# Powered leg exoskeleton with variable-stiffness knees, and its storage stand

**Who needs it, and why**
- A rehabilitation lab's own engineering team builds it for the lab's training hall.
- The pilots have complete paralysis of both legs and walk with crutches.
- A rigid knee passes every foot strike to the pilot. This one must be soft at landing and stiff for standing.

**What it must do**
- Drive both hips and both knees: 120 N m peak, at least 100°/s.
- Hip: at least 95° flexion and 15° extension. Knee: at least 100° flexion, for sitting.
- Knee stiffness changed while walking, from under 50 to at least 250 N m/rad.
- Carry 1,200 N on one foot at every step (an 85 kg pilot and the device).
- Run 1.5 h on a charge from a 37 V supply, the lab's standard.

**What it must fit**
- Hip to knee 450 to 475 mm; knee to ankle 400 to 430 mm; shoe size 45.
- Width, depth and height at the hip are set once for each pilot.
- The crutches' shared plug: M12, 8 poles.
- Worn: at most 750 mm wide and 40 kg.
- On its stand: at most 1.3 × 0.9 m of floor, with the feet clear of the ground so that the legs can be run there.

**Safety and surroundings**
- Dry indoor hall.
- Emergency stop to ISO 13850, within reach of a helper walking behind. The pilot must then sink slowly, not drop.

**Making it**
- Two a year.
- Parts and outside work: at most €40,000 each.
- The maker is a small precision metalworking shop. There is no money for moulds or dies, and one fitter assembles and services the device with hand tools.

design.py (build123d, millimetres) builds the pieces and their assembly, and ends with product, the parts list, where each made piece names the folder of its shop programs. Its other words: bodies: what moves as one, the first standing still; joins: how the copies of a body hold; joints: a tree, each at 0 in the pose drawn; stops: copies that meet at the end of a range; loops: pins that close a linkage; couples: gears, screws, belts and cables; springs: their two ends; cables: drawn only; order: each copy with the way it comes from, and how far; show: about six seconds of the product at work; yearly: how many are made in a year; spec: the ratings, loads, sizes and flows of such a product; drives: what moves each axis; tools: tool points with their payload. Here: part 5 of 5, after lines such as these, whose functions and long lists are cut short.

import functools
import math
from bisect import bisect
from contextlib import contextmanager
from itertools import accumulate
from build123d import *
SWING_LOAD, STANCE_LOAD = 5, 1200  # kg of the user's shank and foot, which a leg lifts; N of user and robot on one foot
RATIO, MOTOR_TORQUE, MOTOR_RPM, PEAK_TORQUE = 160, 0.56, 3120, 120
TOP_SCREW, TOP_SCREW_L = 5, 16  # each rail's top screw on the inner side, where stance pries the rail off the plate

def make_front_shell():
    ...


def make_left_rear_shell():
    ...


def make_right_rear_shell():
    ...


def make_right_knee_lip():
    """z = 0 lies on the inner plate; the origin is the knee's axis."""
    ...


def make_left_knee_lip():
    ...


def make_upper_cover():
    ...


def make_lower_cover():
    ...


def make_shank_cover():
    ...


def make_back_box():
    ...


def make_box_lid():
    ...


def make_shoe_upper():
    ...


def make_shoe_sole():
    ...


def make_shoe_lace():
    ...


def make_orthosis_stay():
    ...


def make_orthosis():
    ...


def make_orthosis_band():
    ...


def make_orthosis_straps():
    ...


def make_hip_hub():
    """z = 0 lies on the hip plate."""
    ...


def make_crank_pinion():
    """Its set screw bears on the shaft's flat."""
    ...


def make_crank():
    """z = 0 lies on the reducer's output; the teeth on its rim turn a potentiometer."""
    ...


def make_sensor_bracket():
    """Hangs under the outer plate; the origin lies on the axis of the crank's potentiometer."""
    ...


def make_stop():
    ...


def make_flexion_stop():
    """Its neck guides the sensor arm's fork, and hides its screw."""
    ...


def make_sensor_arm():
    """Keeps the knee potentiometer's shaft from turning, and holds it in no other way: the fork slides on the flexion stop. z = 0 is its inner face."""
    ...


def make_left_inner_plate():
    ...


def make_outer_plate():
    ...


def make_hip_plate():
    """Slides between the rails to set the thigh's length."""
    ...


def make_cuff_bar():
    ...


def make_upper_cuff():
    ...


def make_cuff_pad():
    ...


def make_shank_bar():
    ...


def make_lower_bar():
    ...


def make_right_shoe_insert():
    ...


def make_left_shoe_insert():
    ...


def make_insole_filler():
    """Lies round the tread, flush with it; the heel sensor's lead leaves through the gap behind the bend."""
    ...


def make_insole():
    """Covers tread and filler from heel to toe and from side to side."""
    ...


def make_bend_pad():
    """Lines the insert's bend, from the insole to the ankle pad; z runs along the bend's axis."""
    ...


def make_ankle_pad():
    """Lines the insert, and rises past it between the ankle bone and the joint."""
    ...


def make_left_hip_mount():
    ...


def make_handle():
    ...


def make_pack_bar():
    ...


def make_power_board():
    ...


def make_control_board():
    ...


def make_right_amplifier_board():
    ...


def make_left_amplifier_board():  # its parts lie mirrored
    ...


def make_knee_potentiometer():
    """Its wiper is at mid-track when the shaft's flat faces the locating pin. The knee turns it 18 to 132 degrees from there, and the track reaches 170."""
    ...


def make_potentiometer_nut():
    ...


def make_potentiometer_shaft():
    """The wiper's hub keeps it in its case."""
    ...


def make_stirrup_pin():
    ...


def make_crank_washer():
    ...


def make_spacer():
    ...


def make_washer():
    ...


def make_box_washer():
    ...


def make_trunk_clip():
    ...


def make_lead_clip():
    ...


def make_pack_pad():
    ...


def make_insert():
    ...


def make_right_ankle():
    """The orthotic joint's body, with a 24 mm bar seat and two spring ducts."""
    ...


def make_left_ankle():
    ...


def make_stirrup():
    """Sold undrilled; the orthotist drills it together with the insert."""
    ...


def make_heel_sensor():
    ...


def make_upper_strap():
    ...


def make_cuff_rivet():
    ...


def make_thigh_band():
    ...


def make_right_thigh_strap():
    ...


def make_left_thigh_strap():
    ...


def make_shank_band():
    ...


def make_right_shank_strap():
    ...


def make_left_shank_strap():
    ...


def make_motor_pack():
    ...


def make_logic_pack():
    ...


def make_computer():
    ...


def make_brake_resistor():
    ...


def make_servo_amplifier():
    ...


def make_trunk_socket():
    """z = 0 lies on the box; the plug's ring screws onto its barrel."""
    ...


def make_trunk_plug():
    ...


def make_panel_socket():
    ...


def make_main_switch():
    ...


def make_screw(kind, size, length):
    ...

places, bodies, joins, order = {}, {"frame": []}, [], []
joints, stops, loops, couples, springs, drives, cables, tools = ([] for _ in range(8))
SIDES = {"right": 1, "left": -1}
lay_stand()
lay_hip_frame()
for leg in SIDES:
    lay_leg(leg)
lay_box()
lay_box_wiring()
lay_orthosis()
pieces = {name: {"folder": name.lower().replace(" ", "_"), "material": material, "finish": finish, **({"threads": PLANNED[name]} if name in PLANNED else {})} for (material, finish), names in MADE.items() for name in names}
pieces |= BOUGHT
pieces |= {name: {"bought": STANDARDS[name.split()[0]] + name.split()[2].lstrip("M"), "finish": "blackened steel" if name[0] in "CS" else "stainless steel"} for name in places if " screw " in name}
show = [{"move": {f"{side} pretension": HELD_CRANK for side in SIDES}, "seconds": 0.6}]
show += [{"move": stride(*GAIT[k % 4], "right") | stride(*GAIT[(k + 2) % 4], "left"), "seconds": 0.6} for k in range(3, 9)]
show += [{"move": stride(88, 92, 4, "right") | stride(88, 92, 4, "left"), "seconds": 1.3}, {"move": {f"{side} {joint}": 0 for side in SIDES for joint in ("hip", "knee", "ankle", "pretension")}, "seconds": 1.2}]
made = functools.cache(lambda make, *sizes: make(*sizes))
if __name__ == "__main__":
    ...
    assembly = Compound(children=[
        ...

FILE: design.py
        *[place * made(make_hip_hub) for place in places["Hip hub"]],  # Hip hub
        *[place * made(make_hip_plate) for place in places["Hip plate"]],  # Hip plate
        *[place * made(make_stop) for place in places["Stop"]],  # Stop
        *[place * made(make_screw, "Cap", 6, 20) for place in places["Cap screw M6x20"]],  # Cap screw M6x20
        *[place * made(make_screw, "Cap", 4, 30) for place in places["Cap screw M4x30"]],  # Cap screw M4x30
        *[place * made(make_screw, "Button", 5, 12) for place in places["Button screw M5x12"]],  # Button screw M5x12
        *[place * made(make_screw, "Button", TOP_SCREW, TOP_SCREW_L) for place in places["Top rail screw"]],  # Top rail screw
        *[place * made(make_outer_plate) for place in places["Outer plate"]],  # Outer plate
        *[place * made(make_trunk_clip) for place in places["Trunk clip"]],  # Trunk clip
        *[place * made(make_screw, "Button", 4, 8) for place in places["Button screw M4x8"]],  # Button screw M4x8
        *[place * made(make_crank) for place in places["Crank"]],  # Crank
        *[place * made(make_sensor_bracket) for place in places["Sensor bracket"]],  # Sensor bracket
        *[place * made(make_crank_pinion) for place in places["Crank pinion"]],  # Crank pinion
        *[place * made(make_screw, "Set", 3, 6) for place in places["Set screw M3x6"]],  # Set screw M3x6
        *[place * made(make_crank_washer) for place in places["Crank washer"]],  # Crank washer
        *[place * made(make_screw, "Cap", 5, 10) for place in places["Cap screw M5x10"]],  # Cap screw M5x10
        *[place * made(make_spacer) for place in places["Spacer"]],  # Spacer
        *[place * made(make_right_amplifier_board) for place in places["Right amplifier board"]],  # Right amplifier board
        *[place * made(make_screw, "Cap", 3, 12) for place in places["Cap screw M3x12"]],  # Cap screw M3x12
        *[place * made(make_servo_amplifier) for place in places["Servo amplifier"]],  # Servo amplifier
        *[place * made(make_control_board) for place in places["Control board"]],  # Control board
        *[place * made(make_screw, "Button", 4, 10) for place in places["Button screw M4x10"]],  # Button screw M4x10
        *[place * made(make_lead_clip) for place in places["Lead clip"]],  # Lead clip
        *[place * made(make_front_shell) for place in places["Front shell"]],  # Front shell
        *[place * made(make_right_rear_shell) for place in places["Right rear shell"]],  # Right rear shell
        *[place * made(make_upper_cover) for place in places["Upper cover"]],  # Upper cover
        *[place * made(make_lower_cover) for place in places["Lower cover"]],  # Lower cover
        *[place * made(make_screw, "Button", 3, 8) for place in places["Button screw M3x8"]],  # Button screw M3x8
        *[place * made(make_right_knee_lip) for place in places["Right knee lip"]],  # Right knee lip
        *[place * made(make_screw, "Button", 3, 6) for place in places["Button screw M3x6"]],  # Button screw M3x6
        *[place * made(make_shank_bar) for place in places["Shank bar"]],  # Shank bar
        *[place * made(make_knee_potentiometer) for place in places["Knee potentiometer"]],  # Knee potentiometer
        *[place * made(make_potentiometer_shaft) for place in places["Knee potentiometer shaft"]],  # Knee potentiometer shaft
        *[place * made(make_potentiometer_nut) for place in places["Potentiometer nut"]],  # Potentiometer nut
        *[place * made(make_screw, "Cap", 5, 20) for place in places["Cap screw M5x20"]],  # Cap screw M5x20
        *[place * made(make_screw, "Cap", 6, 25) for place in places["Cap screw M6x25"]],  # Cap screw M6x25
        *[place * made(make_flexion_stop) for place in places["Flexion stop"]],  # Flexion stop
        *[place * made(make_screw, "Cap", 6, 30) for place in places["Cap screw M6x30"]],  # Cap screw M6x30
        *[place * made(make_sensor_arm) for place in places["Sensor arm"]],  # Sensor arm
        *[place * made(make_lower_bar) for place in places["Lower bar"]],  # Lower bar
        *[place * made(make_washer) for place in places["Washer"]],  # Washer
        *[place * made(make_right_ankle) for place in places["Right ankle"]],  # Right ankle
        *[place * made(make_stirrup) for place in places["Right stirrup"]],  # Right stirrup
        *[place * made(make_right_shoe_insert) for place in places["Right shoe insert"]],  # Right shoe insert
        *[place * made(make_stirrup_pin) for place in places["Stirrup pin"]],  # Stirrup pin
        *[place * made(make_screw, "Cap", 6, 22) for place in places["Cap screw M6x22"]],  # Cap screw M6x22
        *[place * made(make_heel_sensor) for place in places["Heel sensor"]],  # Heel sensor
        *[place * made(make_insole_filler) for place in places["Insole filler"]],  # Insole filler
        *[place * made(make_insole) for place in places["Insole"]],  # Insole
        *[place * made(make_bend_pad) for place in places["Bend pad"]],  # Bend pad
        *[place * made(make_ankle_pad) for place in places["Ankle pad"]],  # Ankle pad
        *[place * made(make_shoe_upper) for place in places["Shoe upper"]],  # Shoe upper
        *[place * made(make_shoe_sole) for place in places["Shoe sole"]],  # Shoe sole
        *[place * made(make_shoe_lace) for place in places["Shoe lace"]],  # Shoe lace
        *[place * made(make_screw, "Button", 6, 30) for place in places["Button screw M6x30"]],  # Button screw M6x30
        *[place * made(make_shank_cover) for place in places["Shank cover"]],  # Shank cover
        *[place * made(make_cuff_bar) for place in places["Cuff bar"]],  # Cuff bar
        *[place * made(make_upper_cuff) for place in places["Upper cuff"]],  # Upper cuff
        *[place * made(make_screw, "Button", 5, 20) for place in places["Button screw M5x20"]],  # Button screw M5x20
        *[place * made(make_cuff_pad) for place in places["Cuff pad"]],  # Cuff pad
        *[place * made(make_upper_strap) for place in places["Upper strap"]],  # Upper strap
        *[place * made(make_thigh_band) for place in places["Thigh band"]],  # Thigh band
        *[place * made(make_right_thigh_strap) for place in places["Right thigh strap"]],  # Right thigh strap
        *[place * made(make_cuff_rivet) for place in places["Thigh rivet"]],  # Thigh rivet
        *[place * made(make_shank_band) for place in places["Shank band"]],  # Shank band
        *[place * made(make_right_shank_strap) for place in places["Right shank strap"]],  # Right shank strap
        *[place * made(make_cuff_rivet) for place in places["Shank rivet"]],  # Shank rivet
        *[place * made(make_screw, "Button", 6, 12) for place in places["Button screw M6x12"]],  # Button screw M6x12
        *[place * made(make_handle) for place in places["Handle"]],  # Handle
        *[place * made(make_screw, "Cap", 6, 55) for place in places["Cap screw M6x55"]],  # Cap screw M6x55
        *[place * made(make_left_inner_plate) for place in places["Left inner plate"]],  # Left inner plate
        *[place * made(make_left_hip_mount) for place in places["Left hip mount"]],  # Left hip mount
        *[place * made(make_left_amplifier_board) for place in places["Left amplifier board"]],  # Left amplifier board
        *[place * made(make_left_rear_shell) for place in places["Left rear shell"]],  # Left rear shell
        *[place * made(make_left_knee_lip) for place in places["Left knee lip"]],  # Left knee lip
        *[place * made(make_left_ankle) for place in places["Left ankle"]],  # Left ankle
        *[place * made(make_stirrup) for place in places["Left stirrup"]],  # Left stirrup
        *[place * made(make_left_shoe_insert) for place in places["Left shoe insert"]],  # Left shoe insert
        *[place * made(make_left_thigh_strap) for place in places["Left thigh strap"]],  # Left thigh strap
        *[place * made(make_left_shank_strap) for place in places["Left shank strap"]],  # Left shank strap
        *[place * made(make_back_box) for place in places["Back box"]],  # Back box
        *[place * made(make_insert) for place in places["Insert"]],  # Insert
        *[place * made(make_trunk_socket) for place in places["Trunk socket"]],  # Trunk socket
        *[place * made(make_panel_socket) for place in places["Charge socket"]],  # Charge socket
        *[place * made(make_main_switch) for place in places["Main switch"]],  # Main switch
        *[place * made(make_box_washer) for place in places["Box washer"]],  # Box washer
        *[place * made(make_motor_pack) for place in places["Motor pack"]],  # Motor pack
        *[place * made(make_pack_pad) for place in places["Pack pad"]],  # Pack pad
        *[place * made(make_logic_pack) for place in places["Logic pack"]],  # Logic pack
        *[place * made(make_pack_bar) for place in places["Pack bar"]],  # Pack bar
        *[place * made(make_screw, "Tapping", 2.9, 13) for place in places["Tapping screw 2.9x13"]],  # Tapping screw 2.9x13
        *[place * made(make_power_board) for place in places["Power board"]],  # Power board
        *[place * made(make_screw, "Tapping", 2.9, 9.5) for place in places["Tapping screw 2.9x9.5"]],  # Tapping screw 2.9x9.5
        *[place * made(make_computer) for place in places["Computer"]],  # Computer
        *[place * made(make_screw, "Tapping", 2.2, 9.5) for place in places["Tapping screw 2.2x9.5"]],  # Tapping screw 2.2x9.5
        *[place * made(make_brake_resistor) for place in places["Brake resistor"]],  # Brake resistor
        *[place * made(make_box_lid) for place in places["Box lid"]],  # Box lid
        *[place * made(make_trunk_plug) for place in places["Trunk plug"]],  # Trunk plug
        *[place * made(make_orthosis) for place in places["Orthosis"]],  # Orthosis
        *[place * made(make_orthosis_stay) for place in places["Orthosis stay"]],  # Orthosis stay
        *[place * made(make_orthosis_band) for place in places["Orthosis band"]],  # Orthosis band
        *[place * made(make_orthosis_straps) for place in places["Orthosis straps"]],  # Orthosis straps
    ])

product = {
    "name": "Exoskeleton on its stand",
    "yearly": 2,
    "pieces": pieces,
    "bodies": bodies,
    "joins": joins,
    "joints": joints,
    "stops": stops,
    "loops": loops,
    "couples": couples,
    "springs": springs,
    "drives": drives,
    "tools": tools,
    # Motor rail: the 37 V 5 Ah pack, a 30 A 58 V fuse and two 60 V transistor switches in series on the power board; a 22 ohm precharge with a switch of its own lies across the second.
    # Each leg has a 15 A 58 V fuse, and a plugged trunk (2 x 2.5 mm2 and four thin cores) that takes 15 A, 21 A at peak, to its amplifier board. A 43 V suppressor stands on either side of the switches.
    # Logic rail: the 7.4 V 4 Ah pack, a 3 A fuse with a diode against a reversed pack, and the main switch; then the buzzer, 5 V 2 A for the computer,
    # and a current-limited 5 V regulator each for the stop circuit and the three control boards.
    # Links: RS-485 from the computer, through a 3.3 V transceiver on the power board, to each control board; each link's socket has a suppressor array. The legs' 5 V, signal ground and links are drawn as a lead inside the trunk
    # Motors: hip, pretension and knee each have a 5 A (15 A peak) amplifier in the thigh, and one lead with three phases and the Hall sensors. There are no holding brakes and no fans.
    # Sensors: the hip, crank, lever and knee potentiometers each have a lead to the 16-bit converter of the leg's control board, which feeds them 4 V through a resistor each; the heel sensor has one to an analogue input.
    # One more lead takes the board's set values to the amplifiers, and brings back each motor's current and two Hall channels; it does not join the signal ground to the motors' return.
    # Stop: each of the button's two contacts opens one switch and clears one latch, and either latch opens both switches and the precharge. Releasing the button starts nothing: the box's control board
    # must set both latches again, on a command from a crutch. Either channel lays the brake resistor across the rail, so that the motors damp the joints and the user sinks slowly.
    # The box's control board reads both stop contacts and the volts of both packs, between the switches and on the rail, which shows a failed switch; it can clear the latches.
    # The buzzer sounds before a pack is flat, and whenever that board is dead. The crutches' socket goes to two of its protected inputs, where a broken or shorted lead reads 0 V, which is no command.
    # The charger is a mains unit outside the robot. Its socket reaches both packs through fuses; each pack's own board balances it and watches its thermistor.
    "cables": cables,
    "order": order,
    "show": show,
    "spec": {"grams": 35000 + 15000, "volts": 37, "run_hours": 1.5,  # the stand's 15 kg is an estimate
             "loads": [{"joint": f"{side} {joint}", "newton_metres": PEAK_TORQUE} for side in SIDES for joint in ("hip", "knee")]
             + [{"on": tool["on"], "newtons": STANCE_LOAD, "way": [0, 0, 1], "at": tool["at"]} for tool in tools]},
}
